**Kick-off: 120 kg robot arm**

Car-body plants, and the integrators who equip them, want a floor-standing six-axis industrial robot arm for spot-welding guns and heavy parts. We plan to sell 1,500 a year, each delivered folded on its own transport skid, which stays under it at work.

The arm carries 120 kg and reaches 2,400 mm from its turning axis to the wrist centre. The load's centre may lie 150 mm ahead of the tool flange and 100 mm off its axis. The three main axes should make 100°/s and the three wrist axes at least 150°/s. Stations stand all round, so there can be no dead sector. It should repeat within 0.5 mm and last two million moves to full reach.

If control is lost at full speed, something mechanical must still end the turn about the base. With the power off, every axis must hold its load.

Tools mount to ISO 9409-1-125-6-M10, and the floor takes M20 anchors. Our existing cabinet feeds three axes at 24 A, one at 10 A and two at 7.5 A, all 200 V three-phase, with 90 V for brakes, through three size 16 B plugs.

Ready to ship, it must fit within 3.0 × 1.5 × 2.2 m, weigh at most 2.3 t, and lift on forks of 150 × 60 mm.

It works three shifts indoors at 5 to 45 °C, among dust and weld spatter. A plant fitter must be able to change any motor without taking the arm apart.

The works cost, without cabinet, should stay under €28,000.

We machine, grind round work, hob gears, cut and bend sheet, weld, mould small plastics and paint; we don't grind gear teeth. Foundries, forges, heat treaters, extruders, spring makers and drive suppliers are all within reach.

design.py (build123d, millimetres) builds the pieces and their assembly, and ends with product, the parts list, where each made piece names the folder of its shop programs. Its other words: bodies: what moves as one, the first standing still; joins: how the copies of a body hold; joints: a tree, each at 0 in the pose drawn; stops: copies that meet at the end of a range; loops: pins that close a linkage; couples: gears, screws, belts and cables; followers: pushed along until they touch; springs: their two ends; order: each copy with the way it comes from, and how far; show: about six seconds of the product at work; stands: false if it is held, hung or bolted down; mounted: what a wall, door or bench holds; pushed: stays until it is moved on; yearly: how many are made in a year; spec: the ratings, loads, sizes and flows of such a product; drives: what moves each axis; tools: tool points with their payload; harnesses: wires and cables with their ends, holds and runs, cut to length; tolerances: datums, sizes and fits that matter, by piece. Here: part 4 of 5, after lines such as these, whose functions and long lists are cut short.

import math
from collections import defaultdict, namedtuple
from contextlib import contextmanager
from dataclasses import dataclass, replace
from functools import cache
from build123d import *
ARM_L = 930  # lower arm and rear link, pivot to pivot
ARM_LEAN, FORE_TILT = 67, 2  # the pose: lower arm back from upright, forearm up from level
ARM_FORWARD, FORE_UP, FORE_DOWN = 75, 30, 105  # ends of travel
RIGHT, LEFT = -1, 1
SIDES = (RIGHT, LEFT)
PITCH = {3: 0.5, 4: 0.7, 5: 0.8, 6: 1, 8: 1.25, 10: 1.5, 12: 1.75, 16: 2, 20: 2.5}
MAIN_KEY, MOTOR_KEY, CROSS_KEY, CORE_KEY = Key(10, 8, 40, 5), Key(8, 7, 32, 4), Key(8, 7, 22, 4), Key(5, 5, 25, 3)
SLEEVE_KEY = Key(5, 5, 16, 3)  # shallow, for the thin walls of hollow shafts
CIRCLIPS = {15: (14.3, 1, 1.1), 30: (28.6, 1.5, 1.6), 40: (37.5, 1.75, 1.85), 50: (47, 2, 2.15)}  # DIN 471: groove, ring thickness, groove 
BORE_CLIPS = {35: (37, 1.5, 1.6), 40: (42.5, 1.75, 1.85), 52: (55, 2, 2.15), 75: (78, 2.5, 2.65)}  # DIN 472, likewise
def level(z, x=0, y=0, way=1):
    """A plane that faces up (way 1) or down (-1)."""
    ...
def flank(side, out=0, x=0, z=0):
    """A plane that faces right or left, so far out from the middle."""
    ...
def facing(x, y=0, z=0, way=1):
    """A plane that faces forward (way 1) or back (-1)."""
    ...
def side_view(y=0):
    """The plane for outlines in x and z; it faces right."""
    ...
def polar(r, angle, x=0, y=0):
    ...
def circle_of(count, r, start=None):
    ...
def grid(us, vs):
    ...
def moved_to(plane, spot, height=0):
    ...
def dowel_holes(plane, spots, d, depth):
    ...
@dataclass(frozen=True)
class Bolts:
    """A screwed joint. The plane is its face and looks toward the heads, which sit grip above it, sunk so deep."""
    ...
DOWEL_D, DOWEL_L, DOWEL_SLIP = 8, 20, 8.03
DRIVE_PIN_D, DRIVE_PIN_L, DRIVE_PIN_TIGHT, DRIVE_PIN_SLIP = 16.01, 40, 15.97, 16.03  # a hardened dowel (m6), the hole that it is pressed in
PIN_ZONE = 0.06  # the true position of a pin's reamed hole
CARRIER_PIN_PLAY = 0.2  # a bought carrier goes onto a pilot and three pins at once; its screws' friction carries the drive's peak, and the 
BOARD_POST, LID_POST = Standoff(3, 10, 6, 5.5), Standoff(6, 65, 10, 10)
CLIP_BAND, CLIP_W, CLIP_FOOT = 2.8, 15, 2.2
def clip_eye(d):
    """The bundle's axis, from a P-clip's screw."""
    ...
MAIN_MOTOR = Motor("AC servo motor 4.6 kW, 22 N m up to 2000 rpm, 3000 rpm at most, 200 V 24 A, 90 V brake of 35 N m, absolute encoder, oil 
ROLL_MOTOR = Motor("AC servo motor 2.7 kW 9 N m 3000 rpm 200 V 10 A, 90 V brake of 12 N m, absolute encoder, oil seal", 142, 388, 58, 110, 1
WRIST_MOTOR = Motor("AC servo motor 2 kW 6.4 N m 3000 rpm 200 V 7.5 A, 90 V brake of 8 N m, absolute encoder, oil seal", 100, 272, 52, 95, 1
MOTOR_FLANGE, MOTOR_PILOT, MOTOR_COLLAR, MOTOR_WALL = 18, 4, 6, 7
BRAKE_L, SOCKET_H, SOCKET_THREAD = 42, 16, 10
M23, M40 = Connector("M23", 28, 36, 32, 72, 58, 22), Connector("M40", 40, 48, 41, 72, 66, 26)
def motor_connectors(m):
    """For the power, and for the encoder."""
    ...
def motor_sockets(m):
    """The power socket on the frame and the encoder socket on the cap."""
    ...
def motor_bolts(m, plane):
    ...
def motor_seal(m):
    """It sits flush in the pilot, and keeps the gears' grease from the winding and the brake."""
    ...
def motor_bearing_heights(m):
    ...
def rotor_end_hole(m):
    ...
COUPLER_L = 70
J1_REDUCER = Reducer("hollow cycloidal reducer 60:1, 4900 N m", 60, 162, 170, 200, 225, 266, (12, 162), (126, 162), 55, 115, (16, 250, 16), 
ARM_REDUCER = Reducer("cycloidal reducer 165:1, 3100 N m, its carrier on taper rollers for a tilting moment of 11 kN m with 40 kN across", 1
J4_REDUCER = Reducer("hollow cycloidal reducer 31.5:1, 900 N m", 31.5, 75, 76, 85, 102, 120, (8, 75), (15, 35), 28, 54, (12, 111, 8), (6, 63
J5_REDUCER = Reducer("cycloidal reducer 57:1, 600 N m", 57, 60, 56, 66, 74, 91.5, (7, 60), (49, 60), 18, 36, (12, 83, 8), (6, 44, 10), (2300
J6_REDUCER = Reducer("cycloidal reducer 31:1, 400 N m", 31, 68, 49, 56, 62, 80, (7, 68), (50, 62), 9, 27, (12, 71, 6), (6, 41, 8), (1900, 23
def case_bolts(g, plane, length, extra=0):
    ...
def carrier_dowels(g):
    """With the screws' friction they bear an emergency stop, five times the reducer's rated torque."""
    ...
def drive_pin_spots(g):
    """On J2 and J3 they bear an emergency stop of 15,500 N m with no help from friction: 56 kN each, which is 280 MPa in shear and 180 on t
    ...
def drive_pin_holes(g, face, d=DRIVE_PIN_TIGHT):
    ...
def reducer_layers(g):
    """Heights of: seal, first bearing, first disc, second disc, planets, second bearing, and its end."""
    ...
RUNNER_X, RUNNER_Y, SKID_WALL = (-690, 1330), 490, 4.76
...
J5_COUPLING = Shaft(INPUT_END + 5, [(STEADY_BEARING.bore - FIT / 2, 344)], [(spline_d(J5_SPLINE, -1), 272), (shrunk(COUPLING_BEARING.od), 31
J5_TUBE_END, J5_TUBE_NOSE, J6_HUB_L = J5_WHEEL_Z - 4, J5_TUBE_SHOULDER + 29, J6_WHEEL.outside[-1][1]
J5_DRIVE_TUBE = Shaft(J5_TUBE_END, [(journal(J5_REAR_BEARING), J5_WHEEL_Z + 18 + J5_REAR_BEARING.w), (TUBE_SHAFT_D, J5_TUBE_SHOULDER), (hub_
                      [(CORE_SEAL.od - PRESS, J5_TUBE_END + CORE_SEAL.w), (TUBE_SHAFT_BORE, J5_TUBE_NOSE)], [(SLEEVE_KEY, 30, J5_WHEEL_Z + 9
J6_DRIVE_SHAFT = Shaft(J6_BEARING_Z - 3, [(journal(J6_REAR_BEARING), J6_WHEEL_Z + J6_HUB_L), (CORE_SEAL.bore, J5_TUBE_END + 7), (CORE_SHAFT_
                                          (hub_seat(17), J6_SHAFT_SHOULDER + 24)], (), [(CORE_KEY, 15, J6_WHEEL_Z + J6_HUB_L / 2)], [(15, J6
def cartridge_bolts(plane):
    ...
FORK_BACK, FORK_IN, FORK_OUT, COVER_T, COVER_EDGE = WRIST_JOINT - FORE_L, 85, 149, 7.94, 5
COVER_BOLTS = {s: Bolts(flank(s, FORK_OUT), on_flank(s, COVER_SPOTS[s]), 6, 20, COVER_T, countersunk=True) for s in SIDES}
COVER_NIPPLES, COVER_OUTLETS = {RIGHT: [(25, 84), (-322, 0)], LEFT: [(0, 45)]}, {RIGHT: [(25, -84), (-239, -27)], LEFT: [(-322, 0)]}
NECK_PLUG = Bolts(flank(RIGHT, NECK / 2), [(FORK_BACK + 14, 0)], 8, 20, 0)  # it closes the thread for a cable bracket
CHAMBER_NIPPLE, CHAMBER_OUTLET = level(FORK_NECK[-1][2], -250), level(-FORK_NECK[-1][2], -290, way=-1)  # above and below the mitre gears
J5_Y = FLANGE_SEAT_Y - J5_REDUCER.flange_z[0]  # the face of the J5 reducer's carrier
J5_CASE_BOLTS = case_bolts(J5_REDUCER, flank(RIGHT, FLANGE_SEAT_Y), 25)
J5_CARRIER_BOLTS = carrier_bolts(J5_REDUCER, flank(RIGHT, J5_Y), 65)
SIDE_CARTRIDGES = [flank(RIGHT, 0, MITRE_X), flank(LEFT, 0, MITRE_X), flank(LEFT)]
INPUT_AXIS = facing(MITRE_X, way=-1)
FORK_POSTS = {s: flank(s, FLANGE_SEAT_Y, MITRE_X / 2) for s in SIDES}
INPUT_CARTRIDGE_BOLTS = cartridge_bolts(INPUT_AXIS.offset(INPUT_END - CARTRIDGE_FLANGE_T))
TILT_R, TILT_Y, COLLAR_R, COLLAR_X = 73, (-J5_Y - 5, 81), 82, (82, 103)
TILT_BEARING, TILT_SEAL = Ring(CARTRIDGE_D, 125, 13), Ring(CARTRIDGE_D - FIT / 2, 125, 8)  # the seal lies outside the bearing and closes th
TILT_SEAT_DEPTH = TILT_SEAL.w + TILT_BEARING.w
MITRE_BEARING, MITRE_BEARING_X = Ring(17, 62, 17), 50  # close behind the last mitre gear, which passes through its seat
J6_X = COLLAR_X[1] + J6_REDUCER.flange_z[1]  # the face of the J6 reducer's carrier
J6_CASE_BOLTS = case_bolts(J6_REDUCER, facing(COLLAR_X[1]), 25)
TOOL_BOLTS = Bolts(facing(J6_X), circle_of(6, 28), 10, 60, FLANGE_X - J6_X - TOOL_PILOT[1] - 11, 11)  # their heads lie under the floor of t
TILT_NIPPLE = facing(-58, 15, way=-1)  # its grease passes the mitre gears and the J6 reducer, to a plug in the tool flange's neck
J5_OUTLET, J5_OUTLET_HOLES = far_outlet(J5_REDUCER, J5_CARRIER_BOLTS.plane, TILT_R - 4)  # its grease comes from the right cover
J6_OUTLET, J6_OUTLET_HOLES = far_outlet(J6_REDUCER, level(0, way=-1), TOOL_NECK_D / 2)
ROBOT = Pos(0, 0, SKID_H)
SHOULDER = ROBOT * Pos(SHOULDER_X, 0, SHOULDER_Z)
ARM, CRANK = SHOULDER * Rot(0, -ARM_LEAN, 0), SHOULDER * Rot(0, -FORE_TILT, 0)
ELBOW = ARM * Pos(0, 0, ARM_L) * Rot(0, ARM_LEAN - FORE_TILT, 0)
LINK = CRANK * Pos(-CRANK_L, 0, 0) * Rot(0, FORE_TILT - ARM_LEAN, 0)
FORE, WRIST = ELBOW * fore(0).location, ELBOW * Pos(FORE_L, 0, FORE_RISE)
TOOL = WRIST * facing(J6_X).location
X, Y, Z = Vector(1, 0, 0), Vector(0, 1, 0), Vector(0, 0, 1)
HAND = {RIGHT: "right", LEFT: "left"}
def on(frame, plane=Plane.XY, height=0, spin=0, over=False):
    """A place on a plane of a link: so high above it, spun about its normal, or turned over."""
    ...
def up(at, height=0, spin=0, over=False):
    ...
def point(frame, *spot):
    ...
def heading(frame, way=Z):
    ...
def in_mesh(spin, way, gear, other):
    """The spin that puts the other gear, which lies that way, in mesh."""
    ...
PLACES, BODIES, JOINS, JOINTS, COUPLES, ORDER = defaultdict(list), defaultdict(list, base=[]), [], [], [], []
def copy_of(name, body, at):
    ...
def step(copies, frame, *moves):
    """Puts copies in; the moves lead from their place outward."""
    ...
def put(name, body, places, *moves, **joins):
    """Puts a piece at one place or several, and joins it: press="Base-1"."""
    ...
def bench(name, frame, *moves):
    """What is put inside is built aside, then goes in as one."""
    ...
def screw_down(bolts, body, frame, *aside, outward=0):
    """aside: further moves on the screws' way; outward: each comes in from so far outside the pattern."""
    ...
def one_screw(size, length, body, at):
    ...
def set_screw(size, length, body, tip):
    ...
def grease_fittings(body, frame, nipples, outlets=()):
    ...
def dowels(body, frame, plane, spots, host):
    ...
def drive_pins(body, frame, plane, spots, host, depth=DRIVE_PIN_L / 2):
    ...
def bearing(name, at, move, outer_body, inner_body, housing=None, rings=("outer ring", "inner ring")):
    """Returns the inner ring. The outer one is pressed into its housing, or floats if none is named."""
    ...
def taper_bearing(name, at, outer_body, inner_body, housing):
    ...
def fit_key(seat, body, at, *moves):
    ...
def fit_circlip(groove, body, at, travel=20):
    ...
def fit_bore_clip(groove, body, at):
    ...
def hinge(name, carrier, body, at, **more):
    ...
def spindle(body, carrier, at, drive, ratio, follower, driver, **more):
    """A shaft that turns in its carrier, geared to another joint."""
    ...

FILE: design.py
def motor(name, m, carrier, rotor_body, at, rotor_at, pinion=None):
    """A motor with its key and, if it has one, its pinion."""
    parts = [copy_of(f"{name} {part}", carrier, at) for part in ("frame", "stator", "brake", "encoder", "cap")] + [copy_of(f"{name} seal", carrier, up(at, MOTOR_PILOT - motor_seal(m).w))]
    parts += [copy_of(f"{name} bearing", carrier, up(at, z)) for z in motor_bearing_heights(m)] + [copy_of(f"{name} rotor", rotor_body, rotor_at)]
    step(parts, at)
    fit_key((m.key, m.shaft, (m.reach + MOTOR_COLLAR) / 2), rotor_body, rotor_at)
    if pinion:
        washer_name, washer = ("End washer 42", BIG_WASHER) if m is MAIN_MOTOR else ("End washer 30", PINION_WASHER)
        floor = pinion.inside[0][1]
        put(f"{rotor_body[:2]} pinion", rotor_body, rotor_at, Z * 70)
        put(washer_name, rotor_body, up(rotor_at, floor), Z * 100)
        screw_down(Bolts(level(floor), [(0, 0)], m.end_screw, floor - m.reach + 19, washer.w, 90), rotor_body, rotor_at)
    MOTORS[rotor_body[:2]] = MotorAt(m, at, carrier, parts[0], parts[4], parts[1], parts[-1])


def elbow_plugs(axis, spin):
    m, at, carrier, *_ = MOTORS[axis]
    places = [on(at, socket, SOCKET_H - SOCKET_THREAD, spin) for socket in motor_sockets(m)]
    PLUGS[axis] = [(put("Power plug" if c is M40 else "Elbow plug", carrier, place, Z * 14), place) for c, place in zip(motor_connectors(m), places)]


def reducer(name, g, case, carrier, driven, *moves):
    """case, carrier and driven are each (body, place). Returns the input and the carrier."""
    z = reducer_layers(g)
    parts = [copy_of(f"{name} input", *driven), copy_of(f"{name} carrier", *carrier), copy_of(f"{name} discs", *carrier), copy_of(f"{name} case", *case)]
    if g is not J4_REDUCER:
        parts.append(copy_of(f"{name} seal", case[0], up(case[1], z[0])))
    parts += [copy_of(f"{name} bearing", case[0], up(case[1], height)) for height in (z[1], z[5])]
    parts += [copy_of(f"{name} crank", carrier[0], carrier[1] * Pos(*spot)) for spot in circle_of(3, g.cranks, 0)]
    step(parts, case[1], *moves)
    return parts[:2]


MotorAt = namedtuple("MotorAt", "m at carrier frame cap stator rotor")
MOTORS, PLUGS, CLIPS, EARTH, SPRINGS, LOOPS, STOPS = {}, {}, {}, {}, [], [], []


def cable_clip(name, d, body, at):
    CLIPS[name] = {"by": put(f"Cable clip {d}", body, at, Z * 10), "at": point(at, *clip_eye(d)), "along": heading(at, Y)}
    one_screw(6, 12, body, up(at, CLIP_FOOT))


def earth_stud(name, bolt):
    put("Earth washer", "base", on(ROBOT, bolt.heads()[0], -bolt.grip), Z * 12)
    EARTH[name] = {"on": screw_down(bolt, "base", ROBOT)[0], "by": "ring M6", "at": point(on(ROBOT, bolt.heads()[0])), "out": [0, -1, 0], "row": heading(on(ROBOT, bolt.plane))}


def build_base():
    base = put("Base", "base", ROBOT)
    tube = put("Cable tube", "base", up(ROBOT, TUBE_Z[0]), Z * 160, glue=base)
    put("Tube liner", "base", up(ROBOT, TUBE_Z[1]), Z * 280, rests=tube)
    with bench("stop slide", ROBOT, Z * 60):
        slide = put("Stop slide", "stop slide", ROBOT)
        tubes = [put("Crush tube", "stop slide", on(ROBOT, seat.plane, -CRUSH_SUNK), Z * 20, glue=slide) for seat in SLIDE_SEATS]
    put("Stop keeper", "base", up(ROBOT, STOP_Z), Z * 40)
    screw_down(KEEPER_BOLTS, "base", ROBOT)
    JOINTS.append({"name": "stop slide", "type": "slide", "on": "base", "moves": "stop slide", "at": point(on(ROBOT, SLIDE_SEATS[0].plane)), "axis": [0, 1, 0], "range": [-SLIDE_TRAVEL, SLIDE_TRAVEL]})
    STOPS.extend({"joint": "stop slide", "at": side * SLIDE_TRAVEL, "between": [end, base]} for side, end in zip(SIDES, tubes))
    for port in (DRAIN_PORT, WELL_PORT):
        put("Port plug", "base", on(ROBOT, port), Z * 20)
    screw_down(BRACKET_BOLTS, "base", ROBOT)
    screw_down(TAG_BOLTS, "base", ROBOT)
    earth_stud("base earth", BASE_EARTH_BOLT)
    seat = up(ROBOT, J1_Z)
    pair = reducer("J1 reducer", J1_REDUCER, ("turret", seat), ("base", seat), ("J1 input", seat), Z * 270)
    screw_down(J1_CARRIER_BOLTS, "base", ROBOT)
    put("Centre gear", "J1 input", up(ROBOT, CENTRE_GEAR_Z), Z * 80)
    screw_down(CENTRE_GEAR_BOLTS, "J1 input", up(ROBOT, CENTRE_GEAR_Z))
    hinge("J1", "base", "turret", ROBOT, range=[-180, 180])
    spindle("J1 input", "turret", seat, "J1", -J1_REDUCER.ratio, *pair, unit=True)
    cable_clip("base", BIG_CLIP, "base", on(ROBOT, BASE_CLIP))
    holder = on(ROBOT, HOLDER_BOLTS.plane)
    put("Battery holder", "base", holder, Z * 50)
    screw_down(HOLDER_BOLTS, "base", ROBOT)
    put("Lid post", "base", [ROBOT * Pos(*spot, BASE_H) for spot in LID_POSTS], Z * 20)


def close_base():
    panel = on(ROBOT, PANEL_FACE)
    with bench("connector panel", panel, Z * 60):
        put("Connector panel", "base", panel)
        for name, spot in PANEL_SOCKETS.items():
            put(name, "base", panel * Pos(*spot, PANEL_T), Z * 25)
        screw_down(HOUSING_BOLTS, "base", ROBOT)
        put("Board post", "base", [on(ROBOT, moved_to(BOARD_PLANE, spot, -BOARD_POST.length)) for spot in BOARD_HOLES], Z * 12)
        put("Encoder board", "base", on(ROBOT, BOARD_PLANE), Z * 12)
        screw_down(Bolts(BOARD_PLANE, BOARD_HOLES, 3, 6, BOARD_T), "base", ROBOT)
        put("Port plug", "base", panel * Pos(*AIR_PORT, PANEL_T), Z * 20)
        earth_stud("panel earth", EARTH_BOLT)
    screw_down(PANEL_BOLTS, "base", ROBOT)
    put("Backup cell", "base", [on(on(ROBOT, HOLDER_BOLTS.plane), plane) for plane in CELL_PLANES], Y * 26, Z * -90, snap="Battery holder-1")
    put("Battery lid", "base", on(ROBOT, LID_BOLTS.plane), X * -130)
    screw_down(LID_BOLTS, "base", ROBOT)


def build_turret():
    plate = on(ROBOT, MOTOR_PLATE_BOLTS.plane)
    with bench("table", ROBOT, Z * 110):
        table = put("Table", "turret", ROBOT)
        put("Tube seal", "turret", up(ROBOT, GEAR_ROOM_TOP + TUBE_SEAL.w, over=True), Z * 90, press=table)
        dowels("turret", ROBOT, level(TABLE_TOP), TURRET_DOWELS, table)
        dowels("turret", plate, Plane.XY, MOTOR_PLATE_DOWELS, table)
        drive_pins("turret", ROBOT, level(TABLE_Z, way=-1), DOG_PINS, table, TABLE_T)
        put("Stop dog", "turret", on(ROBOT, DOG_PLANE), Y * -30)
        screw_down(DOG_BOLTS, "turret", on(ROBOT, DOG_PLANE))
        grease_fittings("turret", ROBOT, [TABLE_NIPPLE])
    turret = put("Turret", "turret", ROBOT, Z * 130)
    screw_down(TURRET_BOLTS, "turret", ROBOT, outward=450)
    put("J1 motor plate", "turret", plate, Z * 20, X * -300)
    screw_down(MOTOR_PLATE_BOLTS, "turret", ROBOT)
    at, rotor_at = (up(plate, MOTOR_PLATE_T, spin, over=True) for spin in (-90, in_mesh(0, J1_MOTOR_WAY, CENTRE_GEAR, J1_PINION)))
    with bench("J1 motor", ROBOT, Z * 100, X * -300):
        motor("Main motor", MAIN_MOTOR, "turret", "J1 rotor", at, rotor_at, J1_PINION)
    screw_down(motor_bolts(MAIN_MOTOR, level(MOTOR_PLATE_T)), "turret", plate, Z * 400, X * -300)
    spindle("J1 rotor", "turret", plate, "J1 input", -CENTRE_GEAR.teeth / J1_PINION.teeth, "J1 pinion-1", "Centre gear-1")
    elbow_plugs("J1", 90)
    for plane in BUFFER_PLANES:
        put("Buffer", "turret", on(ROBOT, plane), Z * 25)
    for side in SIDES:
        put("Horn pin", "turret", on(ROBOT, CHEEK_SEATS[side][1].plane), Z * 60, press=turret)
        set_screw(8, 16, "turret", on(ROBOT, HORN_LOCKS[side]))
        put("Grommet", "turret", on(ROBOT, flank(side, CHEEK_OUT, *CABLE_PORT)), Z * 40)
    put("Rating plate", "turret", on(ROBOT, side_view(SIDE_PAD_Y + RATING_PLATE_T)), Z * -15)
    screw_down(RATING_BOLTS, "turret", ROBOT)
    for name, plane in zip(("low", "high"), TURRET_CLIPS):
        cable_clip("turret " + name, BIG_CLIP if name == "low" else SMALL_CLIP, "turret", on(ROBOT, plane))
    cable_clip("coil", COIL_CLIP_D, "turret", on(ROBOT, COIL_CLIP))
    at = on(ROBOT, COUPLER_CLIP)
    with bench("tool coupler", at, Z * 30):
        clip = put(f"Cable clip {COIL_CLIP_D}", "turret", at)
        put("Tool coupler", "turret", on(at, Plane(clip_eye(COIL_CLIP_D), X, -Y), -COUPLER_L / 2), Z * 60, clamp=clip)
    one_screw(6, 12, "turret", up(at, CLIP_FOOT))


def build_shoulder():
    with bench("crank", CRANK, Z * 480):
        drive_pins("crank", CRANK, CRANK_FACE, drive_pin_spots(ARM_REDUCER), put("Crank", "crank", CRANK))
        grease_fittings("crank", CRANK, [], [CRANK_OUTLET])
    with bench("lower arm", ARM, Z * 170, X * 600):
        drive_pins("arm", ARM, ARM_FACE, drive_pin_spots(ARM_REDUCER), put("Lower arm", "arm", ARM))
        grease_fittings("arm", ARM, [], [ARM_OUTLET])
        put("Buffer", "arm", on(ARM, ARM_BUFFER), Z * 25)
        for name, plane in zip(("low", "high"), ARM_CLIPS):
            cable_clip("arm " + name, SMALL_CLIP, "arm", on(ARM, plane))
    for side, axis, body, frame in ((RIGHT, "J2", "arm", ARM), (LEFT, "J3", "crank", CRANK)):
        seat, output, plate = on(ROBOT, shoulder(side, REDUCER_Y)), on(frame, flank(side, REDUCER_Y)), on(ROBOT, shoulder(side, SHOULDER_PLATE_Y))
        at = up(plate, SHOULDER_PLATE_H, 90 * side, over=True)
        pair = reducer("Arm reducer", ARM_REDUCER, ("turret", seat), (body, output), (f"{axis} rotor", up(seat, spin=90 * side)), Z * 220)
        screw_down(ARM_CARRIER_BOLTS, body, output)
        with bench(f"{axis} plate", plate, Z * 130):
            put("Shoulder plate", "turret", plate)
            put("Shoulder O-ring", "turret", up(plate, O_RING_SEAT[1] / 2), Z * -15)
            grease_fittings("turret", plate, [PLATE_NIPPLE])
        screw_down(shoulder_bolts(side), "turret", ROBOT)
        with bench(f"{axis} motor", plate, Z * 150):
            motor("Main motor", MAIN_MOTOR, "turret", f"{axis} rotor", at, at)
        screw_down(motor_bolts(MAIN_MOTOR, level(SHOULDER_PLATE_H)), "turret", plate)
        elbow_plugs(axis, 50 * side)
        spindle(f"{axis} rotor", "turret", on(ROBOT, shoulder(LEFT)), axis, ARM_REDUCER.ratio, *pair, unit=True)
    hinge("J2", "turret", "arm", on(ROBOT, shoulder(LEFT)), range=[0, ARM_LEAN + ARM_FORWARD])
    hinge("J3", "turret", "crank", on(ROBOT, shoulder(LEFT)), range=[FORE_TILT - FORE_UP, FORE_TILT + FORE_DOWN], after={"J2": 106})


def build_elbow():
    ends = (("crank", CRANK), ("elbow", ELBOW))
    with bench("link", CRANK, Vector(-370, 0, 260)):
        link, cones = put("Link", "link", LINK), defaultdict(list)
        for (body, frame), side in grid(ends, SIDES):
            cones[body].append(taper_bearing("Link bearing", on(frame, link_pivot(side, LINK_RIB)), "link", body, link))
            put("Link seal", "link", on(frame, link_pivot(side, LINK_HALF - LINK_SEAL.w)), Z * 20, press=link)
            if side == RIGHT:
                put("Link spacer", body, on(frame, link_pivot(LEFT)), Z * 50)
        grease_fittings("link", LINK, LINK_NIPPLES)
    with bench("elbow", ELBOW, Z * 300):
        housing = put("Elbow housing", "elbow", ELBOW)
        for side in SIDES:
            put("Elbow cap", "elbow", on(ELBOW, flank(side, ELBOW_CAP_Y)), Z * 70, press=housing)
            cones[side] = taper_bearing("Elbow bearing", on(ELBOW, flank(side, ELBOW_CUP_Y)), "elbow", "arm", housing)
            put("Elbow seal", "elbow", on(ELBOW, flank(side, ELBOW_HALF - ELBOW_SEAL.w)), Z * 20, press=housing)
        grease_fittings("elbow", ELBOW, [BARREL_NIPPLE, *ELBOW_NIPPLES])
        screw_down(TAIL_PLUGS, "elbow", ELBOW)
        cable_clip("tail", SMALL_CLIP, "elbow", on(ELBOW, TAIL_CLIP))
    for side in SIDES:
        at = on(ARM, CLEVIS_SEATS[side].plane)
        with bench(f"{HAND[side]} elbow pin", at, Z * 140):
            put("Elbow pin", "arm", at, press=cones[side])
            put("Elbow shim", "arm", on(ELBOW, flank(side, ELBOW_CUP_Y + ELBOW_BEARING.w)), Z * -40)
        screw_down(ELBOW_PIN_BOLTS[side], "arm", ARM)
    for body, frame in ends:
        put("Link pin", body, on(frame, link_pivot(LEFT)), Z * 170, press=cones[body])
        screw_down(LINK_CAP_BOLTS, body, frame)
        put("Link sleeve", body, on(frame, link_pivot(RIGHT)), Z * 110)
        screw_down(LINK_SLEEVE_BOLT, body, frame)
    put("Tail cover", "elbow", on(ELBOW, TAIL_COVER_BOLTS.plane), Z * 20)
    screw_down(TAIL_COVER_BOLTS, "elbow", ELBOW)
    for side in SIDES:
        put(f"{HAND[side].title()} counterweight", "crank", CRANK, Y * side * 60)
        screw_down(WEIGHT_BOLTS[side], "crank", CRANK)
    hinge("elbow", "arm", "elbow", on(ELBOW, flank(LEFT)))
    hinge("link", "crank", "link", on(LINK, flank(LEFT)))
    LOOPS.append({"between": ["link", "elbow"], "at": point(LINK, 0, 0, ARM_L), "axis": [0, 1, 0]})


def build_balancer(side):
    can, rod = f"{HAND[side]} can", f"{HAND[side]} rod"
    top, eye = Vector(point(ELBOW, 0, side * BALANCER_Y, 0)), Vector(point(SHOULDER, 0, side * BALANCER_Y, EYE_RISE))
    at = Plane(top, Y * side, eye - top).location
    lug_at, eye_at = (on(at, Plane((-EYE_T / 2, 0, z), Z * way, X)) for z, way in ((0, 1), (BALANCER_L, -1)))
    with bench(f"{HAND[side]} balancer", at, X * 200):
        tube = put("Balancer tube", can, up(at, CAN_Z[0] + HEAD_T))
        wall = put("Balancer end wall", can, up(at, CAN_Z[1] - END_WALL_T), Z * 40, weld=tube)
        put("Guide bush", can, up(at, CAN_Z[1] - GUIDE_BUSH.w), Z * 40, press=wall)
        for name, sizes in (("Outer spring", OUTER_SPRING), ("Inner spring", INNER_SPRING)):
            foot = up(at, PISTON_Z + sizes.seat)
            SPRINGS.append({"copy": put(name, can, foot, Z * -520), "from": [can, point(foot, 0, 0, fitted_length(sizes))], "to": [rod, point(foot)]})
        with bench(f"{HAND[side]} piston", at, Z * -800):
            put("Balancer rod", rod, up(at, PISTON_Z + SPRING_PILOT_H))
            put("Piston", rod, up(at, PISTON_Z), Z * -70)
            put("Piston nut", rod, up(at, PISTON_Z + SPRING_PILOT_H - PISTON_WEB, over=True), Z * 32)
        with bench(f"{HAND[side]} head", at, Z * -40):
            head = put("Balancer head", can, up(at, CAN_Z[0]))
            lug = put("Balancer lug", can, lug_at, X * -20, weld=head)
        set_screw(8, HEAD_LOCK_L, can, on(at, head_lock(CAN_Z[0] + HEAD_T), -HEAD_LOCK_L - 0.2))
        rod_eye = put("Rod eye", rod, eye_at, X * -40)
        set_screw(6, 6, rod, on(eye_at, ROD_LOCK))
        rings = [bearing("Eye bearing", up(place, (EYE_T - EYE_BEARING.w) / 2), Z * 35, outer, inner, housing) for place, outer, inner, housing in ((lug_at, can, "arm", lug), (eye_at, rod, "turret", rod_eye))]
        fit_bore_clip(EYE_CLIP, can, lug_at)
        fit_bore_clip(EYE_CLIP, rod, eye_at)
    for ring, body, pin, place in zip(rings, ("arm", "turret"), ("Elbow pin", "Horn pin"), (lug_at, eye_at)):
        JOINS.append([ring, f"{pin}-{SIDES.index(side) + 1}", "press"])
        face = up(place, (EYE_T + EYE_BEARING.w) / 2)
        put("End washer 36", body, face, Z * 15)
        one_screw(10, 20, body, up(face, TRUNNION_WASHER.w))
    hinge(can, "arm", can, on(ELBOW, flank(LEFT, side * BALANCER_Y)))
    JOINTS.append({"name": rod, "type": "slide", "on": can, "moves": rod, "at": point(at), "axis": heading(at), "range": [round(pin_distance(lean) - BALANCER_L, 1) + spare for lean, spare in ((0, -1), (ARM_FORWARD, 1))]})
    LOOPS.append({"between": [rod, "turret"], "at": point(at, 0, 0, BALANCER_L), "axis": [0, 1, 0]})


def fit_mitre(m, body, at, shaft):
    fit_key(mitre_key(m), body, at)
    gear = put(f"Mitre gear {m.teeth}", body, at, Z * -40, press=shaft)
    fit_circlip(mitre_clip(m), body, at)
    return gear


def fill_cartridge(name, end, at, shaft_name, body, spin, mitre, outer="Shaft bearing"):
    """A cartridge with its shim and its two bearings. Returns its shaft and its mitre gear."""
    sleeve = put(name, "forearm", at)
    put("Cartridge shim", "forearm", up(at, end - CARTRIDGE_FLANGE_T), Z * (CARTRIDGE_NOSE - end))
    rings = [bearing(kind, up(at, z), Z * way, "forearm", body, sleeve) for kind, z, way in (("Shaft bearing", CARTRIDGE_NOSE, -25), (outer, end - SHAFT_BEARING.w, 25))]
    shaft = put(shaft_name, body, up(at, spin=spin), Z * -end, press=rings)
    return shaft, fit_mitre(mitre, body, up(at, spin=spin), shaft)


def side_cartridge(plane, shaft_name, body, spin, mitre):
    """Returns the mitre gear and the side gear."""
    at = on(WRIST, plane)
    with bench(body, at, Z * 150):
        shaft, gear = fill_cartridge("Side cartridge", SIDE_GEAR_Y, at, shaft_name, body, spin, mitre)
        fit_key(SIDE_KEY, body, up(at, spin=spin))
    screw_down(cartridge_bolts(level(FLANGE_SEAT_Y)), "forearm", at)
    return gear, side_gear(body, up(at, spin=spin), shaft)

def side_gear(body, at, shaft):
    gear = put(f"{body[:2]} side gear", body, up(at, SIDE_GEAR_Y), Z * 50, press=shaft)
    fit_circlip(SIDE_CLIP, body, at)
    return gear


def idler(body, carrier, post, at, height, spin):
    with bench(body, at, Z * 70):
        gear = put("Idler gear", body, up(at, height - IDLER_GEAR.inside[0][1], spin))
        ring = bearing("Idler bearing", up(at, height), Z * 20, body, carrier, gear)
        fit_bore_clip(IDLER_CLIP, body, up(at, height - IDLER_GEAR.inside[0][1]))
        put(post, carrier, at, Z * -25, press=ring)
    put("End washer 24", carrier, up(at, height + IDLER_BEARING.w), Z * 20)
    screw_down(idler_bolt(Plane.XY, height), carrier, at)
    return gear


def build_wrist():
    right, left, front, back = (on(WRIST, plane) for plane in (flank(RIGHT), flank(LEFT), facing(0), INPUT_AXIS))
    j5_cross, j6_cross = 180 / BIG_MITRE.teeth, 180 / SMALL_MITRE.teeth
    j5_idler, j6_idler = (in_mesh(spin, 0, SIDE_GEAR, IDLER_GEAR) for spin in (j5_cross, j6_cross))
    j5_input, j6_tilt = (in_mesh(spin, 0, IDLER_GEAR, SIDE_GEAR) for spin in (j5_idler, j6_idler))
    put("Wrist fork", "forearm", WRIST)
    with bench("wrist input", back, Z * 240):
        j5_stub, j5_mitre = fill_cartridge("Input cartridge", INPUT_END, back, "J5 stub shaft", "J5 shaft", 0, BIG_MITRE, "Sealed bearing")
        fit_circlip(J5_STUB.clips[1], "J5 shaft", back, 40)
        for z, way in ((THRUST_FACE + 0.5, -35), (J5_STUB_END - 0.5 - NEEDLE_BEARING.w, 20)):
            put("Needle bearing", "J5 shaft", up(back, z), Z * way, press=j5_stub)
        with bench("J6 stub", back, Z * -260):
            j6_stub = put("J6 stub shaft", "J6 shaft", back)
            j6_mitre = fit_mitre(SMALL_MITRE, "J6 shaft", back, j6_stub)
            put("Thrust bearing", "J6 shaft", up(back, SMALL_MITRE.back), Z * 260)
        put("Thrust washer", "J6 shaft", up(back, J6_STUB.clips[1][1] - THRUST_WASHER.w), Z * 35)
        fit_circlip(J6_STUB.clips[1], "J6 shaft", back, 35)
    screw_down(INPUT_CARTRIDGE_BOLTS, "forearm", WRIST)
    with bench("tilt housing", WRIST, X * 260):
        tilt, seat, j6_input = put("Tilt housing", "tilt", WRIST), up(front, J6_X, over=True), up(front, spin=j6_cross - j6_tilt)
        bearing("Tilt bearing", up(left, TILT_Y[1] - TILT_SEAT_DEPTH), Z * 25, "tilt", "forearm", tilt)
        put("Tilt seal", "tilt", up(left, TILT_Y[1], over=True), Z * -20, press=tilt)
        grease_fittings("tilt", WRIST, [TILT_NIPPLE], [J5_OUTLET])
        dowels("tilt", WRIST, J5_CARRIER_BOLTS.plane, carrier_dowels(J5_REDUCER), tilt)
        with bench("J6 reducer", front, Z * 110):
            j6_pair = reducer("J6 reducer", J6_REDUCER, ("tilt", seat), ("flange", seat), ("J6 input", j6_input))
            JOINS.append([bearing("Mitre bearing", up(front, MITRE_BEARING_X), Z * -60, "tilt", "J6 input", tilt), j6_pair[0], "press"])
            last_mitre = fit_mitre(SMALL_MITRE, "J6 input", j6_input, j6_pair[0])
        screw_down(J6_CASE_BOLTS, "tilt", WRIST)
        with bench("tool flange", front, Z * 20):
            flange = put("Tool flange", "flange", TOOL)
            dowels("flange", seat, Plane.XY, carrier_dowels(J6_REDUCER), flange)
            grease_fittings("flange", TOOL, [], [J6_OUTLET])
        screw_down(TOOL_BOLTS, "flange", WRIST)
    with bench("J5 reducer", right, Z * 110):
        j5_pair = reducer("J5 reducer", J5_REDUCER, ("forearm", up(right, J5_Y)), ("tilt", up(right, J5_Y)), ("J5 input", up(right, spin=j5_input)))
        fit_key(SIDE_KEY, "J5 input", up(right, spin=j5_input))
    screw_down(J5_CASE_BOLTS, "forearm", WRIST)
    screw_down(J5_CARRIER_BOLTS, "tilt", WRIST)
    shafts = (("J5 cross shaft", "J5 cross", j5_cross, BIG_MITRE), ("J6 cross shaft", "J6 cross", j6_cross, SMALL_MITRE), ("J6 cross shaft", "J6 tilt shaft", j6_tilt, SMALL_MITRE))
    mitres, gears = zip(*[side_cartridge(plane, *shaft) for plane, shaft in zip(SIDE_CARTRIDGES, shafts)])
    input_gear = side_gear("J5 input", up(right, spin=j5_input), j5_pair[0])
    idlers = {side: idler(body, "forearm", "J6 idler post", on(WRIST, FORK_POSTS[side]), WRIST_POST_H, spin) for side, body, spin in ((RIGHT, "J5 side idler", j5_idler), (LEFT, "J6 idler", j6_idler))}
    for side in SIDES:
        cover = on(WRIST, COVER_BOLTS[side].plane)
        put(f"{HAND[side].title()} wrist cover", "forearm", cover, Z * 20)
        screw_down(COVER_BOLTS[side], "forearm", WRIST)
        grease_fittings("forearm", cover, *([level(COVER_T, *spot) for spot in spots[side]] for spots in (COVER_NIPPLES, COVER_OUTLETS)))
    grease_fittings("forearm", WRIST, [CHAMBER_NIPPLE], [CHAMBER_OUTLET])
    screw_down(NECK_PLUG, "forearm", WRIST)
    hinge("J5", "forearm", "tilt", left, range=[-130, 130])
    hinge("J6", "tilt", "flange", front, range=[-360, 360])
    cross, post = on(WRIST, SIDE_CARTRIDGES[1]), on(WRIST, FORK_POSTS[LEFT])
    spindle("J5 input", "forearm", left, "J5", J5_REDUCER.ratio, *j5_pair, unit=True)
    spindle("J5 side idler", "forearm", post, "J5 input", -1, idlers[RIGHT], input_gear)
    spindle("J5 cross", "forearm", cross, "J5 side idler", -1, gears[0], idlers[RIGHT])
    spindle("J5 shaft", "forearm", FORE, "J5 cross", -1, j5_mitre, mitres[0])
    spindle("J6 input", "tilt", front, "J6", J6_REDUCER.ratio, *j6_pair, unit=True)
    spindle("J6 tilt shaft", "forearm", left, "J6 input", -1, mitres[2], last_mitre)
    spindle("J6 idler", "forearm", post, "J6 tilt shaft", -1, idlers[LEFT], gears[2])
    spindle("J6 cross", "forearm", cross, "J6 idler", -1, gears[1], idlers[LEFT])
    spindle("J6 shaft", "forearm", FORE, "J6 cross", 1, j6_mitre, mitres[1])


def build_drive_shafts():
    back = on(WRIST, INPUT_AXIS)
    tube = put("J5 drive tube", "J5 shaft", FORE)
    with bench("core shaft", FORE, Z * 1000):
        core = put("J6 drive shaft", "J6 shaft", FORE)
        put("J6 coupling", "J6 shaft", back, Z * -40, press=core)
    with bench("outer coupling", back, Z * -130):
        sleeve = put("J5 coupling", "J5 shaft", back, press=tube)
        put("Coupling bearing", "J5 shaft", up(back, J5_COUPLING.inside[0][1] + 0.5), Z * 90, press=sleeve)


def build_forearm():
    seat, housing = up(FORE, J4_X, over=True), "Elbow housing-1"
    pair = reducer("J4 reducer", J4_REDUCER, ("elbow", seat), ("forearm", seat), ("J4 input", FORE), Z * -300)
    screw_down(replace(J4_CASE_BOLTS, sunk=140), "elbow", ELBOW)
    with bench("forearm", FORE, Z * 360):
        forearm = put("Forearm", "forearm", FORE)
        sleeve = put("Forearm sleeve", "forearm", FORE, Z * -150, press=forearm)
        put("Forearm seal", "elbow", up(FORE, BARREL_X[1], over=True), Z * 150, press=housing)
        JOINS.append([bearing("Forearm bearing", up(FORE, FOREARM_BEARING_X), Z * -120, "elbow", "forearm"), sleeve, "press"])
        put("Input seal", "forearm", up(FORE, J4_X + INPUT_SEAL.w + 1, over=True), Z * 30, press=forearm)
        dowels("forearm", seat, Plane.XY, carrier_dowels(J4_REDUCER), forearm)
        dowels("forearm", FORE, level(WRIST_JOINT), WRIST_DOWELS, forearm)
        bearing("Steady bearing", up(FORE, STEADY_Z), Z * 40, "forearm", "J5 shaft", forearm)
        fit_bore_clip(STEADY_CLIP, "forearm", FORE)
        with bench("drive shafts", FORE, Z * 1080):
            build_drive_shafts()
    screw_down(J4_CARRIER_BOLTS, "forearm", ELBOW)
    with bench("gear plate", FORE, Z * -155, Y * 300):
        plate = put("Gear plate", "elbow", FORE)
        put("Input seal", "elbow", up(FORE, CASE_FACE), Z * -20, press=plate)
        put("Dowel", "elbow", [FORE * Pos(*spot, CASE_FACE - DOWEL_L / 2) for spot in CASE_DOWELS], Z * -20, press=plate)
        put("Pinion bearing", "elbow", [on(FORE, plane, -PINION_BEARING.w - 0.5) for plane, _ in PINION_SEATS], Z * 20, press=plate)
        grease_fittings("elbow", FORE, [], [J4_OUTLET])
    screw_down(GEAR_PLATE_BOLTS, "elbow", FORE)
    fit_key(J4_INPUT_KEY, "J4 input", FORE)
    put("J4 wheel", "J4 input", up(FORE, J4_WHEEL_Z), Z * -90, Y * 200, press=pair[0])
    fit_circlip(J4_INPUT_CLIP, "J4 input", FORE, 75)
    ring = bearing("J5 rear bearing", up(FORE, J5_BEARING_Z), Z * -70, "J4 input", "J5 shaft", pair[0])
    JOINS.append([ring, "J5 drive tube-1", "press"])
    fit_key(J5_DRIVE_TUBE.keys[0], "J5 shaft", FORE, Z * (SLEEVE_KEY.sunk + 0.3), X * -10)
    put("Snap ring", "J4 input", up(FORE, J5_BEARING_Z - SNAP_RING.w), Z * -70)
    put("J5 wheel", "J5 shaft", up(FORE, J5_WHEEL_Z), Z * -65, Y * 200, press="J5 drive tube-1")
    fit_circlip(J5_DRIVE_TUBE.clips[0], "J5 shaft", FORE, 45)
    put("Core seal", "J5 shaft", up(FORE, J5_TUBE_END + CORE_SEAL.w, over=True), Z * 45, press="J5 drive tube-1")
    idler_spin = in_mesh(0, J5_WAY, J5_WHEEL, IDLER_GEAR)
    idler_gear = idler("J5 idler", "elbow", "J5 idler post", on(FORE, REAR_POST), REAR_POST_H, -idler_spin)
    fit_key(J6_DRIVE_SHAFT.keys[0], "J6 shaft", FORE)
    put("J6 wheel", "J6 shaft", up(FORE, J6_WHEEL_Z), Z * -44, Y * 200, press="J6 drive shaft-1")
    with bench("gear case", FORE, Z * -95, Y * 400):
        case = put("Gear case", "elbow", FORE)
        ring = bearing("J6 rear bearing", up(FORE, J6_BEARING_Z), Z * 90, "elbow", "J6 shaft", case)
        fit_bore_clip(CASE_CLIP, "elbow", FORE)
        grease_fittings("elbow", FORE, [CASE_NIPPLE], [CASE_OUTLET])
    JOINS.append([ring, "J6 drive shaft-1", "press"])
    screw_down(CASE_BOLTS, "elbow", FORE)
    fit_circlip(J6_DRIVE_SHAFT.clips[0], "J6 shaft", FORE)
    put("Case cap", "elbow", up(FORE, CASE_BOSS_END), Z * -20, press=case)
    spins = {"J4": in_mesh(0, J4_WAY, J4_WHEEL, J4_PINION), "J5": in_mesh(idler_spin, J5_WAY, IDLER_GEAR, J5_PINION), "J6": in_mesh(0, J6_WAY, J6_WHEEL, J6_PINION)}
    for axis, pinion in (("J5", J5_PINION), ("J6", J6_PINION), ("J4", J4_PINION)):
        m, spot = WRIST_MOTORS[axis]
        at = FORE * Pos(*spot, MOTOR_FACE)
        with bench(f"{axis} motor", at, Z * -600):
            motor("Roll motor" if m is ROLL_MOTOR else "Wrist motor", m, "elbow", f"{axis} rotor", at, up(at, spin=spins[axis]), pinion)
        screw_down(motor_bolts(m, level(0, way=-1)), "elbow", at, Z * 420)
    for axis, spin in (("J5", 90), ("J6", 50)):
        elbow_plugs(axis, spin)
    with bench("wrist", FORE, Z * 80):
        build_wrist()
    screw_down(WRIST_BOLTS, "forearm", FORE, outward=60)
    hinge("J4", "elbow", "forearm", FORE, range=[-300, 300])
    spindle("J4 input", "elbow", FORE, "J4", J4_REDUCER.ratio, *pair, unit=True)
    spindle("J4 rotor", "elbow", MOTORS["J4"].at, "J4 input", -J4_WHEEL.teeth / J4_PINION.teeth, "J4 pinion-1", "J4 wheel-1")
    spindle("J5 idler", "elbow", FORE * Pos(*REAR_IDLER_AT), "J5 shaft", -J5_WHEEL.teeth / IDLER_GEAR.teeth, idler_gear, "J5 wheel-1")
    spindle("J5 rotor", "elbow", MOTORS["J5"].at, "J5 idler", -IDLER_GEAR.teeth / J5_PINION.teeth, "J5 pinion-1", idler_gear)
    spindle("J6 rotor", "elbow", MOTORS["J6"].at, "J6 shaft", -J6_WHEEL.teeth / J6_PINION.teeth, "J6 pinion-1", "J6 wheel-1")


def build_fork_pocket(side):
    with bench(f"{HAND[side]} fork pocket", ROBOT, Y * side * 500):
        plate = put("Pocket plate", "turret", on(SHOULDER, side_view(side * (POCKET_PAD_Y[1] + POCKET_PLATE_T / 2)), -POCKET_PLATE_T / 2))
        arms = put("Pocket arm", "turret", [on(SHOULDER, Plane(X * x, Y * side, X * side), -POCKET_ARM_T / 2) for x in (-POCKET_ARM_X, POCKET_ARM_X)], X * 20, weld=plate)
        put("Fork pocket", "turret", SHOULDER * Pos(POCKET_AT[0], side * POCKET_AT[1], POCKET_AT[2]), Z * 50, weld=arms)
    screw_down(pocket_bolts(side), "turret", ROBOT, Y * side * 200)


def build_skid():
    with bench("skid", ROBOT, Z * -60):
        runners = put("Runner", "base", [Pos(0, side * RUNNER_Y) for side in SIDES])
        for side, runner in zip(SIDES, runners):
            put("Anchor sleeve", "base", [Pos(x, side * RUNNER_Y) for x in ANCHOR_X], Z * 120, weld=runner)
        tubes = put("Cross tube", "base", [Pos(x, 0, CROSS_SIZE / 2) for x in CROSS_X], Z * 120, weld=runners)
        deck = put("Deck", "base", Pos(0, 0, CROSS_SIZE), Z * 40, weld=runners + tubes)
        put("Locating plate", "base", [ROBOT, up(ROBOT, LOCATOR_T, over=True)], Z * 20, weld=deck)
    put("Anchor washer", "base", [on(ROBOT, head) for head in ANCHOR_BOLTS.heads()], Z * 15)
    screw_down(replace(ANCHOR_BOLTS, grip=ANCHOR_BOLTS.grip + ANCHOR_WASHER.w), "base", ROBOT)


BIG_CLIP, SMALL_CLIP, COIL_CLIP_D = 36, 22, 28
build_base()
build_turret()
build_shoulder()
build_elbow()
build_forearm()
close_base()
put("Arm hatch", "arm", on(ARM, HATCH_FACE), Z * 10, X * 300)
screw_down(HATCH_BOLTS, "arm", ARM)
for hand in SIDES:
    build_balancer(hand)
    build_fork_pocket(hand)
build_skid()


# The controller's cabinet, with its stop circuit and contactors, plugs into the panel and supplies:
#   200 V three-phase from one servo amplifier an axis (J1 to J3 24 A, J4 10 A, J5 and J6 7.5 A), and 90 V 0.4 A from one brake output an axis, by six wires to each motor:
#     J1 to J3: arm power socket, with a 4-pole module of 40 A an axis and an 8-pole one for the three brakes, then 10 mm2 wires to M40 plugs;
#     J4 to J6: wrist power socket, with an 8-pole module of 16 A an axis, then 2.5 and 1.5 mm2 wires to M23 plugs;
#   wires and contacts bear these currents without end, and the peaks of 2.4 times as much for the second that they last;
#   5 V 0.9 A and two serial pairs an axis to the encoder inputs: three modules of the third socket, screened trunk, encoder board, then one screened cable to each encoder;
#   24 V 2 A, five inputs and five outputs for the tool: that socket's fourth module, then the spare cable that hangs coiled on the turret, and its coupler.
# J1 twists the bundle by 180 degrees each way over the 0.62 m that lie along its axis, so power runs in loose fine-stranded wires, sleeved from the base's clip to each plug.
# Outside the turret's cheeks and the elbow's tail the sleeves are of silicone-coated glass fibre, against weld spatter, and the encoders' leads have them too.
# Each screen's drain wire has a pin of its own, and is earthed through the board's posts. The power sockets' frames are wired to an earth stud each, on the base and on the panel.
# Four D cells under the lid give the encoders 6 V, through the board's fuse and diode, while the cabinet is off.
ENCODER_LINES = ("SD", "SD_N", "REQ", "REQ_N")
MOTOR_CORES = {"J1": ("10 mm2", 24), "J2": ("10 mm2", 24), "J3": ("10 mm2", 24), "J4": ("2.5 mm2", 10), "J5": ("1.5 mm2", 7.5), "J6": ("1.5 mm2", 7.5)}  # wire and amps
TRUNK_NETS = [f"{axis}_{line}" for axis in MOTOR_CORES for line in ENCODER_LINES] + ["+5V", "0V", "SCREEN"]
SIGNAL_COLOURS = ("white", "brown", "green", "yellow", "red", "blue", "pink", "grey", "black")
POWER_FEEDS = {"arm power": {"amps": 40, "mm2": 10}, "wrist power": {"amps": 16, "mm2": 4}}  # what their modules' contacts take
FRAME_PIN = 25  # a frame's own earth terminal
TOOL_CORES = [("+24V", "red", 2), ("0V_24", "blue", 2)] + [(f"TOOL_{way}{k}", colour, amps) for way, colour, amps in (("IN", "white", 0.1), ("OUT", "black", 0.4)) for k in range(1, 6)]
COIL_R, COIL_LEAN, COIL_TURNS = 146, 19, 4
FREE_LENGTHS = {"signal": 365, "backup": 185, "arm power": 350, "wrist power": 290, "user": 255, "panel earth": 240, "base earth": 240, "turret low": 840, "turret high": 105, "arm low": 772, "arm high": 158,
                "tail": 640, "wrist": 255, "right": 275, "left": 275, "jacket": 90, "coil 0": 615}
for axis, lengths in zip(MOTOR_CORES, ((275, 132, 125), (250, 360, 405), (290, 360, 405), (275, 285, 305), (305, 110, 140), (310, 205, 210))):
    FREE_LENGTHS |= {f"{axis} {end}": length for end, length in zip(("board", "motor", "encoder"), lengths)}


def encoder_nets(axis):
    return [f"{axis}_{line}" for line in ENCODER_LINES] + ["+5V", "0V", "+6V", "0V", "SCREEN"]


def behind_socket(name, place=0, **details):
    u, v = PANEL_SOCKETS[name]
    return {"on": f"{name}-1", "at": point(on(ROBOT, moved_to(PANEL_FACE, (u, v + place), -8))), "out": [1, 0, 0], "row": [0, 0, 1], **details}


def signal_end(first, count):
    """The wire ends behind so many of the signal modules' pins."""
    spots = [spot for _, spot in socket_pins("Panel socket")[first:first + count]]
    socket = on(ROBOT, moved_to(PANEL_FACE, PANEL_SOCKETS["Panel socket"], -8))
    return behind_socket("Panel socket", sum(v for _, v in spots) / count, by="solder", pins={str(k): point(socket, *spot, 0) for k, spot in enumerate(spots, 1)})


def feed_pins(n):
    """The pins of the nth motor's U, V, W, earth and brake pair."""
    feed, pins = ("arm power", [*range(4 * n + 1, 4 * n + 5), 13 + 2 * n, 14 + 2 * n]) if n < 3 else ("wrist power", range(8 * (n - 3) + 1, 8 * (n - 3) + 7))
    return [f"{feed}.{pin}" for pin in pins]


def motor_end(axis, k):
    unit = MOTORS[axis]
    c = motor_connectors(unit.m)[k]
    end = {"on": (unit.frame, unit.cap)[k], "by": c.name, "keyed": "insert key and label", "fitted_in_place": True}
    if axis in PLUGS:
        plug, at = PLUGS[axis][k]
        return end | {"drawn": plug, "at": point(at, c.reach, 0, c.rise), "out": heading(at, X)}
    at = on(unit.at, motor_sockets(unit.m)[k], SOCKET_H)
    return end | {"at": point(at), "out": heading(at)}


def breakout(frame, spot, way):
    return {"at": point(frame, *spot), "along": heading(frame, way)}


def run(start, end, frame=ROBOT, *spots):
    return [start, FREE_LENGTHS[start if end == "base" else end], *(point(frame, *spot) for spot in spots), end]


def coil_turn(k):
    """The hold in the clip at which a turn of the spare cable starts, and its length and the points round it."""
    at = on(ROBOT, COIL_CLIP) * Pos(clip_eye(COIL_CLIP_D))
    rise, out = polar(8.5, 360 * k / (COIL_TURNS + 1))
    top = Pos(point(at, rise, 0, out)) * Rot(-COIL_LEAN - out / 4, 0, 0)
    r = COIL_R + rise
    spots = [point(top, x, 0, z) for x, z in (polar(r, 90 - a, 0, -r) for a in range(45, 360, 45))]
    return {"by": CLIPS["coil"]["by"], "at": point(top), "along": [1, 0, 0]}, [round(2 * math.pi * r, -1), *spots]


def covered(cover, *runs):
    return [{"via": via, "cover": cover} for via in runs]


def robot_harness():
    ends = EARTH | {feed: behind_socket(f"{feed.capitalize()} socket", by="heavy-duty", keyed="coding pins", **contact) for feed, contact in POWER_FEEDS.items()}
    ends |= {"user": signal_end(3 * len(SIGNAL_MODULE.spots), len(TOOL_CORES)), "jacket": {"by": "strip", "body": "turret", **breakout(ROBOT, (50, -25, 830), Vector(-2, -2, 1).normalized())},
             "tool": {"on": "Tool coupler-1", "drawn": "Tool coupler-1", "by": "M23", "fitted_in_place": True, "at": point(PLACES["Tool coupler"][0]), "out": [-1, 0, 0]}}
    holds = {name: hold for name, hold in CLIPS.items() if name != "coil"} | {f"coil {k}": coil_turn(k)[0] for k in range(COIL_TURNS + 1)}
    holds |= {HAND[side]: breakout(ROBOT, (CABLE_PORT[0], side * (CHEEK_OUT + 12), CABLE_PORT[1]), Y * side) for side in SIDES} | {"wrist": breakout(ELBOW, (-400, 150, -8), Y)}
    runs = [run("wrist power", "panel earth", ROBOT, (-335, -150, 115), (-375, -120, 150)), run("arm power", "base earth", ROBOT, (-315, -215, 112), (-290, -170, 105))]
    runs += covered("ties", run("arm power", "base", ROBOT, (-310, -190, 75), (-335, -90, 45), (-300, -15, 48)), run("wrist power", "base", ROBOT, (-320, -140, 85), (-335, -75, 65), (-300, -15, 54)),
                    run("user", "base", ROBOT, (-365, -85, 100), (-310, -15, 55)))
    runs += covered("sleeve", run("base", "turret low", ROBOT, (-130, 0, 30), (-45, 0, 35), (-5, 0, 95), (0, 0, 230), (3, 0, LINER_TOP), (30, 0, 530)))
    runs += covered("sleeve", run("turret low", "turret high"), run("turret high", "jacket"), *(run("turret low", HAND[side], ROBOT, (72, side * 45, 705), (62, side * 150, 740)) for side in SIDES))
    runs += covered("braid", run("turret high", "arm low", SHOULDER, (-70, 7.5, -150), (-10, 7.5, -20), (-50, 7.5, 70), (-200, 7.5, 130)), run("arm low", "arm high"),
                    run("arm high", "tail", ELBOW, (180, -5, -40), (20, -15, 0), (-120, -25, 10)), run("tail", "wrist", ELBOW, (-370, 0, 0), (-400, 80, -8)))
    runs += [run("jacket", "coil 0", ROBOT, (-30, -110, 865), (-78, -195, 880), (-50, -250, 820), (-45, -262, 720), (-45, -255, 615)),
             *([f"coil {k}", *coil_turn(k)[1], f"coil {k + 1}"] for k in range(COIL_TURNS)), [f"coil {COIL_TURNS}", *coil_turn(COIL_TURNS)[1][:-1], "tool"]]
    wires = [["PE", f"{feed}.{FRAME_PIN}", f"{stud}.1", f"{contact['mm2']} mm2 green-yellow flex"] for (feed, contact), stud in zip(POWER_FEEDS.items(), EARTH)]
    wires += [[net, f"user.{k}", f"jacket.{k}", f"0.5 mm2 {colour} flex", amps] for k, (net, colour, amps) in enumerate(TOOL_CORES, 1)]
    cables = [{"kind": "12x0.5 robot cable", "from": "jacket", "to": "tool", "cores": [[net, str(k), str(k), colour, amps] for k, (net, colour, amps) in enumerate(TOOL_CORES, 1)]}]
    for n, (axis, (size, amps)) in enumerate(MOTOR_CORES.items()):
        ends |= {f"{axis} motor": motor_end(axis, 0), f"{axis} encoder": motor_end(axis, 1), f"{axis} board": {"board": "Encoder board-1", "ref": axis, "keyed": "label and lead length"}}
        branch = {"J1": "right", "J2": "right", "J3": "left"}.get(axis, "wrist")
        runs += [run(f"{axis} board", "base", ROBOT, (-345, 90 + 10 * n, 75), (-310, 20, 50)), *covered("sleeve", run(branch, f"{axis} encoder"), run(branch, f"{axis} motor"))]
        power = ((f"{axis}_U", size, "red", amps), (f"{axis}_V", size, "white", amps), (f"{axis}_W", size, "black", amps), ("PE", size, "green-yellow"),
                 (f"{axis}_BRAKE", "0.5 mm2", "yellow", 0.4), (f"{axis}_BRAKE_N", "0.5 mm2", "blue", 0.4))
        wires += [[net, pin, f"{axis} motor.{k}", f"{wire} {colour} flex 600 V", *load] for k, (pin, (net, wire, colour, *load)) in enumerate(zip(feed_pins(n), power), 1)]
        cables += [{"kind": "8x0.25 screened twisted-pair torsion robot cable", "from": f"{axis} board", "to": f"{axis} encoder",
                    "cores": [[net, str(k), str(k), colour, 0.15] for k, (net, colour) in enumerate(zip(encoder_nets(axis), SIGNAL_COLOURS), 1)]}]
    return {"name": "Robot", "after": "@connector panel", "ends": ends, "holds": holds, "runs": runs, "cables": cables, "wires": wires}


HARNESSES = [
    {"name": "Trunk", "after": EARTH["panel earth"]["on"], "ends": {"board": {"board": "Encoder board-1", "ref": "J7"}, "signal": signal_end(0, len(TRUNK_NETS))},
     "runs": [run("board", "signal", ROBOT, (-345, 120, 110), (-325, 10, 105), (-345, -80, 98))],
     "cables": [{"kind": "26x0.14 screened twisted-pair cable", "from": "board", "to": "signal",
                 "cores": [[net, str(k), str(k), *{"+5V": ("red", 0.9), "0V": ("blue", 0.9), "SCREEN": ("black", 0)}.get(net, (SIGNAL_COLOURS[(k - 1) % 4], 0.05))] for k, net in enumerate(TRUNK_NETS, 1)]}]},
    {"name": "Backup", "after": "@connector panel",
     "ends": {"cells": {"on": "Battery holder-1", "by": "lead", "at": point(ROBOT, HOLDER_AT[0] + HOLDER_SIZE[0] / 2, BATTERY_HOLE[1], BASE_H + 16), "out": [1, 0, 0], "row": [0, 1, 0], "pitch": 3},
              "backup": {"board": "Encoder board-1", "ref": "J8"}},
     "runs": [{"via": run("cells", "backup", ROBOT, (*BATTERY_HOLE, BASE_H), (*BATTERY_HOLE, BASE_H - 25), (-365, 205, 130)), "cover": "sleeve"}],
     "wires": [["BAT", "cells.1", "backup.1", "AWG22 red", 0.01], ["0V", "cells.2", "backup.2", "AWG22 black", 0.01]]},
    robot_harness()]


# ================================================================ the list of pieces
YELLOW, GREY, DARK, BLACK = "#f2c80f paint", "#77746f paint", "#2f3034 paint", "#141416 paint"
IRON, ALLOY, STEEL, C45, SHAFT_STEEL, GEAR_STEEL, ACETAL = "ductile iron", "aluminium A356", "mild steel S235", "steel C45", "alloy steel 42CrMo4", "case-hardening steel 16MnCr5", "acetal (POM)"

MADE = [(STEEL, GREY, ["Runner", "Anchor sleeve", "Cross tube", "Deck"]),
        (STEEL, DARK, ["Locating plate", "Connector panel", "Battery lid", "Rating plate"]),
        (STEEL, BLACK, ["Fork pocket", "Pocket plate", "Pocket arm", "Arm hatch"]),
        (STEEL, YELLOW, ["J1 motor plate", "Tail cover", "Balancer tube", "Balancer head", "Balancer end wall", "Balancer lug", "Rod eye"]),
        (STEEL, "steel", ["Cartridge shim"]),
        (STEEL, "blackened steel", ["Crush tube", "Stop keeper"]),
        (IRON, DARK, ["Base"]),
        (IRON, YELLOW, ["Table", "Turret", "Shoulder plate", "Lower arm", "Crank", "Link", "Elbow housing"]),
        (IRON, BLACK, ["Tilt housing"]),
        (IRON, "cast iron", ["Piston"]),
        ("cast iron", YELLOW, ["Right counterweight", "Left counterweight"]),
        (ALLOY, YELLOW, ["Gear plate", "Gear case", "Forearm", "Wrist fork"]),
        ("aluminium 6061-T6", YELLOW, ["Right wrist cover", "Left wrist cover"]),
        (C45, "blackened steel", ["Elbow pin", "Horn pin", "Link pin", "Link sleeve", "Stop dog"]),
        (C45, "steel", ["Link spacer", "J5 idler post", "J6 idler post", "Side cartridge", "Input cartridge", "Cable tube", "Forearm sleeve", "Tool flange"]),
        (SHAFT_STEEL, "steel", ["J5 cross shaft", "J6 cross shaft", "J5 stub shaft", "J5 drive tube", "J6 drive shaft"]),
        (SHAFT_STEEL, "blackened steel", ["Stop slide"]),
        (SHAFT_STEEL, "chrome", ["Balancer rod"]),
        (SHAFT_STEEL, "blackened steel", ["J1 pinion", "Centre gear", "J4 pinion", "J5 pinion", "J6 pinion", "J4 wheel", "J5 wheel", "J6 wheel", "J5 side gear", "J6 side gear", "Idler gear"]),
        (GEAR_STEEL, "steel", ["J6 stub shaft", "J5 coupling", "J6 coupling"]),
        (ACETAL, "black plastic", ["Tube liner"]),
        ("FR4", "green plastic", ["Encoder board"])]
PIECES = {name: {"folder": name.lower().replace(" ", "_"), "material": material, "finish": finish} for material, finish, names in MADE for name in names}


def thread(male, d, plane, z0, z1, pitch=None):
    return {"male": male, "d": d, "pitch": pitch or PITCH[d], "from": point(plane.location, 0, 0, z0), "to": point(plane.location, 0, 0, z1)}


def tapped(holes):
    return [thread(False, h.tap, h.plane, 0, -h.thread) for h in holes if h.tap]


def dowelled(g):
    return dowel_holes(level(0, way=-1), carrier_dowels(g), DOWEL_D + CARRIER_PIN_PLAY, 11)


def pin_positions(holes):
    return {"features": [{"at": point(h.plane.location, 0, 0, -h.depth / 2), "d": h.d, "position": PIN_ZONE} for h in holes if h.reamed]}


def buy(name, what, material, finish, grams, threads=(), **more):
    PIECES[name] = {"bought": what, "material": material, "finish": finish, "grams": grams, **more} | ({"threads": list(threads)} if threads else {})


PIECES["Balancer tube"]["threads"] = [thread(False, CAN_THREAD, Plane.XY, 0, CAN_THREAD_L, CAN_PITCH)] + tapped(TUBE_LOCK_HOLES)
PIECES["Balancer head"]["threads"] = [thread(True, CAN_THREAD, Plane.XY, HEAD_T + CAN_THREAD_L, HEAD_T + 5, CAN_PITCH)] + tapped(HEAD_LOCK_HOLES)
PIECES["Balancer rod"]["threads"] = [thread(True, 20, Plane.XY, -ROD_TOP_L, -5), thread(True, 20, Plane.XY, ROD_L + ROD_THREAD_L, ROD_L + 5)]
PIECES["Rod eye"]["threads"] = tapped(ROD_EYE_HOLES)
SOCKET_PITCH = 1.5
for unit, servo in (("Main motor", MAIN_MOTOR), ("Roll motor", ROLL_MOTOR), ("Wrist motor", WRIST_MOTOR)):
    sockets = [[thread(True, c.thread, socket, SOCKET_H, SOCKET_H - SOCKET_THREAD - 2, SOCKET_PITCH)] * (servo is not ROLL_MOTOR) for c, socket in zip(motor_connectors(servo), motor_sockets(servo))]
    for part, stuff, look, share, screwed in (("frame", "aluminium", BLACK, 170, sockets[0]), ("stator", "copper", "copper", 430, ()), ("rotor", "steel", "steel", 280, tapped(rotor_end_hole(servo))),
                                              ("bearing", "steel", "steel", 10, ()), ("brake", "steel", "zinc steel", 80, ()), ("encoder", "aluminium", "black plastic", 12, ()),
                                              ("cap", "PBT", "#b3202a plastic", 8, sockets[1]), ("seal", "rubber NBR", "black rubber", 0.5, ())):
        buy(f"{unit} {part}", servo.name, stuff, look, round(share * servo.kg), screwed)
REDUCER_HOLES = {  # in the case, in the carrier
    J1_REDUCER: (J1_CASE_HOLES, J1_CARRIER_HOLES),
    ARM_REDUCER: (case_bolts(ARM_REDUCER, level(ARM_REDUCER.flange_z[0]), 0).clear(), ARM_CARRIER_BOLTS.clear() + drive_pin_holes(ARM_REDUCER, level(0, way=-1), DRIVE_PIN_D + CARRIER_PIN_PLAY)),
    J4_REDUCER: (J4_CASE_HOLES, J4_CARRIER_BOLTS.on(Plane.XY).clear() + dowelled(J4_REDUCER)),
    J5_REDUCER: (J5_CASE_BOLTS.on(level(J5_REDUCER.flange_z[0])).clear(), J5_CARRIER_BOLTS.on(Plane.XY).clear() + dowelled(J5_REDUCER)),
    J6_REDUCER: (J6_CASE_BOLTS.on(level(J6_REDUCER.flange_z[1], way=-1)).clear(), TOOL_BOLTS.on(level(0, way=-1)).tapped() + dowelled(J6_REDUCER))}
for unit, (gearing, (in_case, in_carrier)) in zip(("J1", "Arm", "J4", "J5", "J6"), REDUCER_HOLES.items()):
    threaded = {"case": in_case, "carrier": in_carrier, "input": J1_INPUT_HOLES * (unit == "J1")}
    for part, grams in zip(("case", "carrier", "discs", "crank", "bearing", "seal", "input"), gearing.grams):
        stuff, look = {"case": ("steel", BLACK), "seal": ("rubber NBR", "black rubber")}.get(part, ("steel", "steel"))
        if f"{unit} reducer {part}" in PLACES:
            buy(f"{unit} reducer {part}", gearing.name, stuff, look, grams, tapped(threaded.get(part, ())))
for unit, kind, sizes, grams in (("Elbow", "taper roller bearing 30210", ELBOW_BEARING, 540), ("Link", "taper roller bearing 32008", LINK_BEARING, 280),
                                 ("Eye", "spherical roller bearing 22205, sealed", EYE_BEARING, 180), ("Forearm", "ball bearing 61840 C3", FOREARM_BEARING, 2700),
                                 ("Shaft", "ball bearing 6006 C3", SHAFT_BEARING, 120), ("Idler", "ball bearing 6203 C3", IDLER_BEARING, 65), ("Tilt", "ball bearing 61820", TILT_BEARING, 310),
                                 ("Sealed", "ball bearing 6006-2RS C3", SHAFT_BEARING, 120), ("J5 rear", "ball bearing 61806-2RS C3", J5_REAR_BEARING, 25), ("J6 rear", "ball bearing 6202 C3", J6_REAR_BEARING, 45),
                                 ("Steady", "ball bearing 6009-2RS", STEADY_BEARING, 250), ("Mitre", "ball bearing 6403 C3", MITRE_BEARING, 270)):
    for part, share in zip(("cup", "cone") if "taper" in kind else ("outer ring", "inner ring"), (0.4, 0.6)):
        buy(f"{unit} bearing {part}", "{}, {:g} x {:g} x {:g}".format(kind, *sizes), "bearing steel 100Cr6", "steel", round(share * grams))
for unit, sizes, grams in (("Tube", TUBE_SEAL, 45), ("Elbow", ELBOW_SEAL, 42), ("Link", LINK_SEAL, 22), ("Forearm", FOREARM_SEAL, 330), ("Input", INPUT_SEAL, 23), ("Tilt", TILT_SEAL, 65)):
    buy(f"{unit} seal", "rotary shaft seal {:.0f} x {:g} x {:g}, type A, nbr".format(*sizes), "rubber NBR", "black rubber", grams)
for sizes in (MAIN_KEY, MOTOR_KEY, CROSS_KEY, CORE_KEY, SLEEVE_KEY):
    buy("Key {}x{}x{}".format(*sizes), "parallel key DIN6885 A {} x {} x {}, cold-drawn steel C45".format(*sizes), C45, "steel", round(0.0074 * math.prod(sizes[:3]), 1))
for size, grams in ((15, 0.7), (30, 3.3), (40, 6), (50, 10)):
    buy(f"Circlip {size}", "shaft circlip DIN 471 {0} x {2}, groove {1} x {3}".format(size, *CIRCLIPS[size]), "spring steel", "blackened steel", grams, flexible=True)
for size, grams in ((35, 3.5), (40, 4.7), (52, 8.2), (75, 19)):
    buy(f"Bore circlip {size}", "bore circlip DIN 472 {0} x {2}, groove {1} x {3}".format(size, *BORE_CLIPS[size]), "spring steel", "blackened steel", grams, flexible=True)
for sizes in (IDLER_WASHER, PINION_WASHER, TRUNNION_WASHER, BIG_WASHER):
    buy(f"End washer {sizes.od}", "shaft end washer {} x {} x {}".format(*sizes), "steel", "zinc steel", round(0.0062 * sizes.w * (sizes.od**2 - sizes.bore**2)))
for sizes, grams in ((BIG_MITRE, 420), (SMALL_MITRE, 170)):
    buy(f"Mitre gear {sizes.teeth}", f"mitre gear module {sizes.module}, {sizes.teeth} teeth, case-hardened, lapped in pairs, ordered with hub {sizes.hub}, bore {sizes.bore} P6 and keyway", GEAR_STEEL, "steel", grams)
